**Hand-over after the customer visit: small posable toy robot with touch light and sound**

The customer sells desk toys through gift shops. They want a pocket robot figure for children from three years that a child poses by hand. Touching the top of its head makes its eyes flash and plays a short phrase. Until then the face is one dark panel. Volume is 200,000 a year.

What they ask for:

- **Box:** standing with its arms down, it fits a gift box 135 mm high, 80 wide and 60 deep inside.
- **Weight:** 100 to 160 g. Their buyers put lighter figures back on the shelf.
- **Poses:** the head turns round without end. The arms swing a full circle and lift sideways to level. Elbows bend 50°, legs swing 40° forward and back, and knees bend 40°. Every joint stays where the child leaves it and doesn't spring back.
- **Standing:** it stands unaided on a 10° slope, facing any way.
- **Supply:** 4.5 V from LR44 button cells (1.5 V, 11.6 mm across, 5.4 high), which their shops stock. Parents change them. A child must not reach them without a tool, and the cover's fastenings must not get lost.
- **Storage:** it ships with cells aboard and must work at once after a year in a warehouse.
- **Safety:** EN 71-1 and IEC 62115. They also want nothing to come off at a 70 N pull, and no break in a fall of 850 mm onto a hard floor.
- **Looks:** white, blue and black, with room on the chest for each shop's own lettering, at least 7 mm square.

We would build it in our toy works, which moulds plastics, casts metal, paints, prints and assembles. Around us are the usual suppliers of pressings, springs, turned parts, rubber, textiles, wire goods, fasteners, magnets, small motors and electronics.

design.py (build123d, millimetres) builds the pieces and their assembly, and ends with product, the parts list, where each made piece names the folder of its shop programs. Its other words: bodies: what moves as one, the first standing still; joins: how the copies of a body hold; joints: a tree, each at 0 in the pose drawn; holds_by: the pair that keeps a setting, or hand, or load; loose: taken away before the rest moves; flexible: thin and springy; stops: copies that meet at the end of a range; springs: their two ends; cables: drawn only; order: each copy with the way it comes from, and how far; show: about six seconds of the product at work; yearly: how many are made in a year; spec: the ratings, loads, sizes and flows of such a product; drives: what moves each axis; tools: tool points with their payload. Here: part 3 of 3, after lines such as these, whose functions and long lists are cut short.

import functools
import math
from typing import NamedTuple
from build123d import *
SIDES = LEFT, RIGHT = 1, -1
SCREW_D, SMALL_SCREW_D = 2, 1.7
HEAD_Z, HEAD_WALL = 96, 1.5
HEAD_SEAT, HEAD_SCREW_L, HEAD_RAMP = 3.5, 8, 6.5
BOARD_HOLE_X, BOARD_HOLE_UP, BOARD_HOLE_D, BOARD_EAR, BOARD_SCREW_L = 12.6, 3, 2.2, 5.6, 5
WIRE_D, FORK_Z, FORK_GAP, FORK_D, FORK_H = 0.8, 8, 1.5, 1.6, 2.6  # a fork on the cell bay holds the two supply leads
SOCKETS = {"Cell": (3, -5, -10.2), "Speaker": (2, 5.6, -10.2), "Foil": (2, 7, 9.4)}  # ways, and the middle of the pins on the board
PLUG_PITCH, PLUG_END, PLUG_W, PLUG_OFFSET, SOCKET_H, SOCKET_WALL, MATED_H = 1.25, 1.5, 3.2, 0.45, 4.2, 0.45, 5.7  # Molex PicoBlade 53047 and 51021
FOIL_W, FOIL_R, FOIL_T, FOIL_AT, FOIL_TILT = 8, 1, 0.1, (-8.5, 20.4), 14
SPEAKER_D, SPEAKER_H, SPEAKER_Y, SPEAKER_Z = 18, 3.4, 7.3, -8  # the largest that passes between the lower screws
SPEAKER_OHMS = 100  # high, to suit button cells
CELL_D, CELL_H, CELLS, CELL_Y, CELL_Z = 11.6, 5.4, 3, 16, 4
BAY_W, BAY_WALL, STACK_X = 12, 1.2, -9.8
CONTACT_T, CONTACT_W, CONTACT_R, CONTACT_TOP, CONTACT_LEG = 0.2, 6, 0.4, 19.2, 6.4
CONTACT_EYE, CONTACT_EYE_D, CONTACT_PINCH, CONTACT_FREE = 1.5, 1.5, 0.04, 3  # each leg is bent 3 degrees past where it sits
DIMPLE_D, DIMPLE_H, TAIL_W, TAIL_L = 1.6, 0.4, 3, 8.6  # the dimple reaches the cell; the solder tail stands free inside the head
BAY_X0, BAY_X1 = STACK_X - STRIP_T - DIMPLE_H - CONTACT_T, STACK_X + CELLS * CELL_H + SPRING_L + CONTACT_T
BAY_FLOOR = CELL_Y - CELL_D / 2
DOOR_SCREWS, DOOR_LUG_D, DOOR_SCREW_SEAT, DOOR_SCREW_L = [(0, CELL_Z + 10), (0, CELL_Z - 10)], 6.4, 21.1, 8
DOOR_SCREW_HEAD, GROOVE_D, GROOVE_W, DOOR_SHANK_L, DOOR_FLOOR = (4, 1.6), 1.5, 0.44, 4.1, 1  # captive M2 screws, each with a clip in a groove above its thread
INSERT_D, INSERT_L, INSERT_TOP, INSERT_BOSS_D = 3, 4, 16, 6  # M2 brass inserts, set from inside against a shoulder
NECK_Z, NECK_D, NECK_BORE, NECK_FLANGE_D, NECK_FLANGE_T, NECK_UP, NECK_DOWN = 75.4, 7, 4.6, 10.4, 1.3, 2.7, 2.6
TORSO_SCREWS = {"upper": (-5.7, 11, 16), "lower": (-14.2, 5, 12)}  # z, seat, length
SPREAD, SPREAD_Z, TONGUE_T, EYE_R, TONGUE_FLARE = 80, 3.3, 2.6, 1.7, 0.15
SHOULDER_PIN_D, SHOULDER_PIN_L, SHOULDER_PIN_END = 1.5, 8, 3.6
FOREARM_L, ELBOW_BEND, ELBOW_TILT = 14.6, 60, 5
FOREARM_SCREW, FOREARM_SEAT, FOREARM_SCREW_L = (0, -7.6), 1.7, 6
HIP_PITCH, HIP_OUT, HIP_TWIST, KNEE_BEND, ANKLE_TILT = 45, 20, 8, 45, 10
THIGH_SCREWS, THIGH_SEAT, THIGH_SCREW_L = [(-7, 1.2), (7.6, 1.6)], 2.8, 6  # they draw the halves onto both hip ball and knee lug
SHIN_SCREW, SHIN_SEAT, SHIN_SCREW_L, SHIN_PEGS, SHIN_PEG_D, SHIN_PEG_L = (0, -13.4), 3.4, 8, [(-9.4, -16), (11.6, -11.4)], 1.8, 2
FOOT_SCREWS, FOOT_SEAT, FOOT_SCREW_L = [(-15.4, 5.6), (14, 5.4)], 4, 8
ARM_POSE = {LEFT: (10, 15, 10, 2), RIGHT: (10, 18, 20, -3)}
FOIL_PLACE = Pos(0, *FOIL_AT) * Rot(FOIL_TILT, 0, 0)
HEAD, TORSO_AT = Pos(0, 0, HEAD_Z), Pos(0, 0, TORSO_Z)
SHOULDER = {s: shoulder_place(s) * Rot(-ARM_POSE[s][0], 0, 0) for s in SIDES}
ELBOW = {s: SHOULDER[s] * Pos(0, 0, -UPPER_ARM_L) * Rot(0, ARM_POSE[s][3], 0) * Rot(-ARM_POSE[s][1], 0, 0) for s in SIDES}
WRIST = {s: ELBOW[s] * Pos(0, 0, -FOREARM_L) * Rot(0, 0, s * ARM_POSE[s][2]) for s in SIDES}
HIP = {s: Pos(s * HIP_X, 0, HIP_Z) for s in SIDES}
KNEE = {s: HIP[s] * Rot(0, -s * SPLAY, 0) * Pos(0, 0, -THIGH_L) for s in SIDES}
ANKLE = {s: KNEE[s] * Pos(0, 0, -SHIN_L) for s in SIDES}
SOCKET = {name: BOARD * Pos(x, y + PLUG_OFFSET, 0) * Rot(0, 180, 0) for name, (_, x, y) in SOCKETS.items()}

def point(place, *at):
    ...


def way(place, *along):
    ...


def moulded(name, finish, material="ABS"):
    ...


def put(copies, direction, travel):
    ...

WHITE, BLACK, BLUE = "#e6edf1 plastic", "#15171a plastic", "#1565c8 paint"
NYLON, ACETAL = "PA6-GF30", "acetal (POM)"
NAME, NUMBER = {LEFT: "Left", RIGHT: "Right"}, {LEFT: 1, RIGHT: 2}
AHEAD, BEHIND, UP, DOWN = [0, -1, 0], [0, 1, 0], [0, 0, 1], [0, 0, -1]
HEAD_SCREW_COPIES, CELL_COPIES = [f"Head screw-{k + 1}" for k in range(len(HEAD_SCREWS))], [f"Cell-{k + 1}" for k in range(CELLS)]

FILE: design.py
def limbs(s):
    """Bodies, joins, joints, stops and sub-assemblies of the arm and the leg on one side."""
    side, n = NAME[s].lower(), NUMBER[s]
    peg, pin, outer, inner = (f"{piece}-{n}" for piece in ("Shoulder peg", "Shoulder pin", "Forearm outer", "Forearm inner"))
    forearm_screw, hip_stud, shin_screw = (f"{piece}-{n}" for piece in ("Forearm screw", "Hip stud", "Shin screw"))
    arm, hand = f"{NAME[s]} upper arm-1", f"{NAME[s]} hand-1"
    thigh, shin, foot = ([f"{NAME[s]} {link} {half}-1" for half in ("outer", "inner")] for link in ("thigh", "shin", "foot"))
    thigh_screws, foot_screws = ([f"{link} screw-{2 * n - 1}", f"{link} screw-{2 * n}"] for link in ("Thigh", "Foot"))
    out, inward = way(KNEE[s], s, 0, 0), way(KNEE[s], -s, 0, 0)
    clear = {f"{side} spread": 50}  # hand and leg meet only toward the ends of the ranges that wait for this

    def joint(name, kind, on, moves, at, axis, holds, **more):
        return {"name": f"{side} {name}", "type": kind, "on": on if on == "torso" else f"{side} {on}", "moves": f"{side} {moves}", "at": at, "axis": axis, "holds_by": holds, **more}

    return {
        "bodies": {f"{side} {body}": copies for body, copies in {
            "shoulder": [peg], "upper arm": [arm, pin], "forearm": [outer, inner, forearm_screw], "hand": [hand],
            "thigh": [*thigh, *thigh_screws], "shin": [*shin, shin_screw], "foot": [*foot, *foot_screws]}.items()},
        "joins": [[pin, arm, "press"]],
        "joints": [
            joint("swing", "hinge", "torso", "shoulder", point(SHOULDER[s]), way(SHOULDER[s], -1, 0, 0), ["Torso front-1", peg], after={f"{side} spread": 70}),  # only a full turn needs the arm spread
            joint("spread", "hinge", "shoulder", "upper arm", point(SHOULDER[s], 0, 0, SPREAD_Z), way(SHOULDER[s], 0, -s, 0), [pin, peg], range=[0, SPREAD]),
            joint("elbow", "ball", "upper arm", "forearm", point(ELBOW[s]), way(SHOULDER[s], 0, 0, 1), [outer, arm],
                  range={"tilt": [-ELBOW_BEND - ARM_POSE[s][1], ELBOW_BEND - ARM_POSE[s][1]], "lean": [ARM_POSE[s][3] - ELBOW_TILT, ARM_POSE[s][3] + ELBOW_TILT]}, after=clear),
            joint("wrist", "hinge", "forearm", "hand", point(WRIST[s]), way(WRIST[s], 0, 0, s), [outer, hand], after=clear),
            joint("hip", "ball", "torso", "thigh", point(HIP[s]), [-1, 0, 0], [thigh[0], hip_stud], range={"tilt": [-HIP_TWIST, HIP_TWIST], "lean": sorted([0, s * HIP_OUT]), "turn": [-HIP_PITCH, HIP_PITCH]}, after=clear, lifted=True),
            joint("knee", "hinge", "thigh", "shin", point(KNEE[s]), way(KNEE[s], 1, 0, 0), [thigh[0], shin[0]], range=[0, KNEE_BEND], lifted=True),
            joint("ankle", "ball", "shin", "foot", point(ANKLE[s]), UP, [shin[0], foot[0]], range=[-ANKLE_TILT, ANKLE_TILT],
                  after={**clear, f"{side} hip.lean": s * HIP_OUT}, lifted=True)],  # only a wide swivel needs the legs apart
        "stops": [{"joint": f"{side} spread", "at": at, "between": [arm, peg]} for at in (0, SPREAD)] + [{"joint": f"{side} knee", "at": at, "between": [shin[0], thigh[0]]} for at in (0, KNEE_BEND)],
        "groups": [
            {"group": f"{side} shoulder", "steps": [{"put": [arm]}, put(peg, way(SHOULDER[s], -s, 0, 0), 10), put(pin, way(SHOULDER[s], 0, 1, 0), 12)]},
            {"group": f"{side} arm", "steps": [{"put": [outer]}, *(put(copy, way(ELBOW[s], -s, 0, 0), 15) for copy in (f"@{side} shoulder", hand, inner, forearm_screw))]},
            {"group": f"{side} foot", "steps": [{"put": [foot[0]]}, put(foot[1], [-s, 0, 0], 20), put(foot_screws, [-s, 0, 0], 20)]},
            {"group": f"{side} boot", "steps": [{"put": [shin[0]]}, *(put(copy, inward, 30) for copy in (f"@{side} foot", shin[1], shin_screw))]},
            {"group": f"{side} leg", "steps": [{"put": [thigh[1]]}, put(hip_stud, [s, 0, 0], 25), put(f"@{side} boot", out, 25), put(thigh[0], out, 10), put(thigh_screws, inward, 12)]}]}


def wire(colour, plug, across, *run):
    """From the back of a plug, through (place, heading) pairs in the head."""
    return {"d": WIRE_D, "finish": f"{colour} plastic", "through": [["head", point(SOCKET[plug], -across * PLUG_PITCH, 0, MATED_H), BEHIND], *(["head", point(HEAD, *at), list(heading)] for at, heading in run)]}


def loop(x0, x1, top):
    """Up behind the board and down again: slack that lets the plugs be put in while the head's halves lie apart."""
    return ((x0, -1.6, -5), UP), ((x0, -4, top - 4), UP), (((x0 + x1) / 2, -1, top), (x1 - x0, 6, 0)), ((x1, 2, top - 4), DOWN)


def to_contact(side, x):
    """Up past the other lead, down through the fork on the cell bay, and across to the eye of a contact's tail."""
    lane, y = side * WIRE_D / 2, BAY_FLOOR - BAY_WALL - FORK_H / 2
    return (((SOCKETS["Cell"][1] - side * PLUG_PITCH, side - 0.6, -5), UP), ((side * 1.5 - 3, side - 4, 11), UP), ((lane, 2, 15.5), BEHIND), ((lane, y, FORK_Z + 2), DOWN), ((lane, y, FORK_Z - 1), DOWN),
            ((side * 5, TAIL_Y + 0.6, CELL_Z), (side, 0, 0)), ((x, TAIL_Y, CELL_Z), (side, 0, 0)))


LIMBS = [limbs(s) for s in SIDES]
TAIL_Y = CONTACT_TOP - CONTACT_R - CONTACT_LEG - TAIL_L + CONTACT_EYE
DOOR_COPIES = {piece: [f"Door {piece}-{k + 1}" for k in range(len(DOOR_SCREWS))] for piece in ("screw", "clip", "insert")}
SOCKET_COPIES, PLUG_COPIES = ([f"{name} {piece}-1" for name in SOCKETS] for piece in ("socket", "plug"))

product = {
    "name": "Posable toy robot with touch light and sound",
    "yearly": 200000,
    "pieces": {
        **moulded("Head front", WHITE), **moulded("Head rear", WHITE), **moulded("Cell door", WHITE),
        **moulded("Face window", "#0b0d10 plastic", "PC"),  # smoked, and frosted inside: black until the eyes shine through it
        **moulded("Light baffle", BLACK),
        **moulded("Torso front", "#e6edf1 paint", "zinc"), **moulded("Torso rear", "#e6edf1 paint", "zinc"),
        **moulded("Chest plate", BLUE), **moulded("Back panel", BLUE), **moulded("Forearm outer", BLUE), **moulded("Forearm inner", BLUE),
        **moulded("Neck post", BLACK, ACETAL), **moulded("Shoulder peg", BLACK, NYLON), **moulded("Hip stud", "zinc", "zinc"),
        **{k: v for side in NAME.values() for piece, *rest in (
            ("ear cap", BLUE), ("upper arm", BLACK, NYLON), ("hand", BLACK, "PVC"), ("thigh outer", BLACK, ACETAL), ("thigh inner", BLACK, ACETAL), ("shin outer", BLACK), ("shin inner", BLACK),
            ("foot outer", BLUE, "zinc"), ("foot inner", BLUE, "zinc")) for k, v in moulded(f"{side} {piece}", *rest).items()},
        "Board": {"folder": "board", "material": "FR4", "finish": "green plastic"},
        "Touch foil": {"folder": "touch_foil", "material": "copper", "finish": "copper", "flexible": True},
        "Cell contact": {"folder": "cell_contact", "material": "phosphor bronze", "finish": "nickel", "flexible": True},
        "Cell spring": {"folder": "cell_spring", "material": "spring steel", "finish": "nickel"},
        "Pull strip": {"folder": "pull_strip", "material": "PET", "finish": "#c5cdc4 plastic", "flexible": True},
        "Cell": {"bought": "alkaline button cell LR44 1.5 V", "finish": "nickel", "material": "steel", "grams": 1.9},
        "Speaker": {"bought": f"film-cone speaker {SPEAKER_D} mm {SPEAKER_OHMS} ohm 0.25 W", "finish": "zinc steel", "material": "steel", "grams": 1.8},
        **{f"{name} {piece}": {"bought": f"Molex PicoBlade {number} {ways}-way {piece}, 1.25 pitch, 1 A", "finish": "#ece6d4 plastic", "material": "PA6", "grams": 0.03 * ways}
           for name, (ways, _, _) in SOCKETS.items() for piece, number in (("socket", 53047), ("plug", 51021))},
        "Door screw": {"bought": f"captive pan head screw M{SCREW_D} x {DOOR_SCREW_L} with cross recess and clip groove", "finish": "zinc steel", "material": "steel", "grams": 0.25,
                       "threads": [{"male": True, "d": SCREW_D, "pitch": 0.4, "from": [0, 0, -DOOR_SHANK_L], "to": [0, 0, -DOOR_SCREW_L]}]},
        "Door clip": {"bought": f"DIN6799 {GROOVE_D}"},
        "Door insert": {"bought": f"INSERT M{SCREW_D}x{INSERT_L}"},
        "Shoulder pin": {"bought": f"coiled spring pin ISO 8751 {SHOULDER_PIN_D} x {SHOULDER_PIN_L}", "finish": "zinc steel", "material": "spring steel", "grams": 0.04, "flexible": True},
        "Thigh screw": {"bought": f"TAPPING {SMALL_SCREW_D}x{THIGH_SCREW_L}"},
        **{f"{place} screw": {"bought": f"TAPPING {SCREW_D}x{length}"} for place, length in (
            ("Head", HEAD_SCREW_L), ("Forearm", FOREARM_SCREW_L), ("Board", BOARD_SCREW_L), ("Panel", TORSO_SCREWS["upper"][2]), ("Torso", TORSO_SCREWS["lower"][2]), ("Shin", SHIN_SCREW_L), ("Foot", FOOT_SCREW_L))}},
    "bodies": {
        "torso": ["Torso front-1", "Torso rear-1", "Chest plate-1", "Back panel-1", "Panel screw-1", "Torso screw-1", "Neck post-1", "Hip stud-1", "Hip stud-2"],
        "head": ["Head front-1", "Head rear-1", "Face window-1", "Light baffle-1", "Cell door-1", "Left ear cap-1", "Right ear cap-1", "Board-1", "Board screw-1", "Board screw-2", "Touch foil-1", "Speaker-1",
                 "Cell contact-1", "Cell contact-2", "Cell spring-1", *sum(DOOR_COPIES.values(), []), *SOCKET_COPIES, *PLUG_COPIES, *CELL_COPIES, *HEAD_SCREW_COPIES],
        "strip": ["Pull strip-1"],
        **{body: copies for limb in LIMBS for body, copies in limb["bodies"].items()}},
    "joins": [["Chest plate-1", "Torso front-1", "glue"],
              *([copy, "Head rear-1", "press"] for copy in DOOR_COPIES["insert"]),
              *([copy, "Board-1", "solder"] for copy in SOCKET_COPIES), *([*pair, "press"] for pair in zip(PLUG_COPIES, SOCKET_COPIES)),
              *([copy, "Head front-1", "glue"] for copy in ("Touch foil-1", "Face window-1", "Left ear cap-1", "Right ear cap-1")),
              ["Light baffle-1", "Face window-1", "glue"], ["Speaker-1", "Head rear-1", "glue"],
              ["Cell contact-1", "Head rear-1", "clamp"], ["Cell contact-2", "Head rear-1", "clamp"], ["Cell spring-1", "Cell contact-2", "solder"],
              *(join for limb in LIMBS for join in limb["joins"])],
    "joints": [
        {"name": "neck", "type": "hinge", "on": "torso", "moves": "head", "at": [0, 0, NECK_Z], "axis": UP, "holds_by": ["Head front-1", "Neck post-1"]},
        {"name": "strip", "type": "slide", "on": "head", "moves": "strip", "at": [STACK_X, CELL_Y, HEAD_Z + CELL_Z], "axis": BEHIND, "range": [0, 20], "loose": True},
        *(joint for limb in LIMBS for joint in limb["joints"])],
    "stops": [stop for limb in LIMBS for stop in limb["stops"]],
    "springs": [{"copy": "Cell spring-1", "from": ["head", point(HEAD, STACK_X + CELLS * CELL_H, CELL_Y, CELL_Z)], "to": ["head", point(HEAD, BAY_X1 - CONTACT_T, CELL_Y, CELL_Z)]}],
    "order": [  # foil and speaker go in with their leads on; the supply leads are soldered to the free tails in the open rear shell
        {"group": "circuit", "steps": [{"put": ["Board-1"]}, put(SOCKET_COPIES, BEHIND, 8)]},
        {"group": "negative contact", "steps": [{"put": ["Cell contact-2"]}, put("Cell spring-1", [-1, 0, 0], 5)]},
        {"group": "door", "steps": [{"put": ["Cell door-1"]}, put(DOOR_COPIES["screw"], BEHIND, 12), put(DOOR_COPIES["clip"], [-1, 0, 0], 5)]},
        {"group": "face", "steps": [{"put": ["Head front-1"]}, {"put": ["Touch foil-1"], "path": [[0, 0, -4], [0, 20, 0]]}, *(put(copy, BEHIND, 25) for copy in ("Face window-1", "Light baffle-1", "@circuit", ["Board screw-1", "Board screw-2"]))]},
        {"group": "back of head", "steps": [{"put": ["Head rear-1"]}, put(DOOR_COPIES["insert"], AHEAD, 15), put("Cell contact-1", BEHIND, 25), put("@negative contact", BEHIND, 25), put("Speaker-1", AHEAD, 12)]},
        *(group for limb in LIMBS for group in limb["groups"]),
        {"put": ["Torso front-1"]},
        *(put(copy, BEHIND, 45) for copy in ("Neck post-1", "@left arm", "@right arm", "@right leg", "@left leg", "Torso rear-1", "Torso screw-1", "Back panel-1", "Panel screw-1")),
        put("Chest plate-1", AHEAD, 12), put("@face", AHEAD, 25),
        *(put(copy, BEHIND, 30) for copy in (["Left ear cap-1", "Right ear cap-1"], PLUG_COPIES, "@back of head", HEAD_SCREW_COPIES, "Pull strip-1", *CELL_COPIES, "@door"))],
    "drives": [],  # every joint is set by hand
    # Main rail: three LR44 in series, 4.5 V behind 9 to 27 ohm; 20 mA while it plays (peaks of 45 mA, from the bulk capacitor), under 10 uA asleep. Touch rail: 2.5 V from U3.
    # No motor, brake or switch; the pull strip parts the cells until sale. The two LEDs are on the board.
    # Red: the dimpled contact (plus) to J1.1. Black: the sprung contact (minus) to J1.3. Yellow pair: J2 to the speaker, on the voice chip's bridge through 20 ohm. White: the touch foil to J3 and U2.
    "cables": [
        wire("red", "Cell", 1, *to_contact(RIGHT, BAY_X0 - BAY_WALL)),
        wire("black", "Cell", -1, *to_contact(LEFT, BAY_X1 + BAY_WALL)),
        *(wire("yellow", "Speaker", s / 2, *loop(SOCKETS["Speaker"][1] + s, 2 + 2 * s, 8), ((2 + 2 * s, SPEAKER_Y - 1.85, SPEAKER_Z + 6), BEHIND)) for s in SIDES),
        wire("white", "Foil", -0.5, ((5, -1.6, 14), UP), (point(FOIL_PLACE, 2.5, 3, -FOIL_T), way(FOIL_PLACE, 0, 0, 1)))],
    "tools": [{"on": f"{NAME[s]} hand-1", "at": point(WRIST[s], -3 * s, 0, -7), "payload_kg": 0.005} for s in SIDES],  # no payload is rated: a light prop, hung in the fixed fingers
    "show": [
        {"move": {"strip": 8}, "seconds": 0.3},
        {"light": True, "seconds": 0.5},
        {"move": {"neck": -50, "right spread": 60, "right swing": 60, "right elbow.tilt": 35, "right wrist": 90}, "seconds": 1.3},
        {"move": {"neck": 50, "left spread": 45, "left swing": 70, "left elbow.tilt": 40, "left wrist": 90, "right elbow.tilt": -20}, "seconds": 1.3},
        {"move": {"neck": 0, "left hip.turn": 35, "left knee": 35, "left ankle.lean": 6}, "seconds": 1},
        {"move": {"left hip.turn": 0, "left knee": 0, "left ankle.lean": 0}, "seconds": 0.7},
        {"move": {"right hip.turn": 35, "right knee": 35, "right ankle.lean": 6}, "seconds": 0.8},
        {"move": {"right hip.turn": 0, "right knee": 0, "right ankle.lean": 0}, "seconds": 0.6},
        {"move": {f"{side} {joint}": 0 for side in ("left", "right") for joint in ("spread", "swing", "elbow.tilt", "wrist")}, "seconds": 1}],
    "spec": {"size": [68, 51, 120], "volts": 4.5, "grams": 122},
}
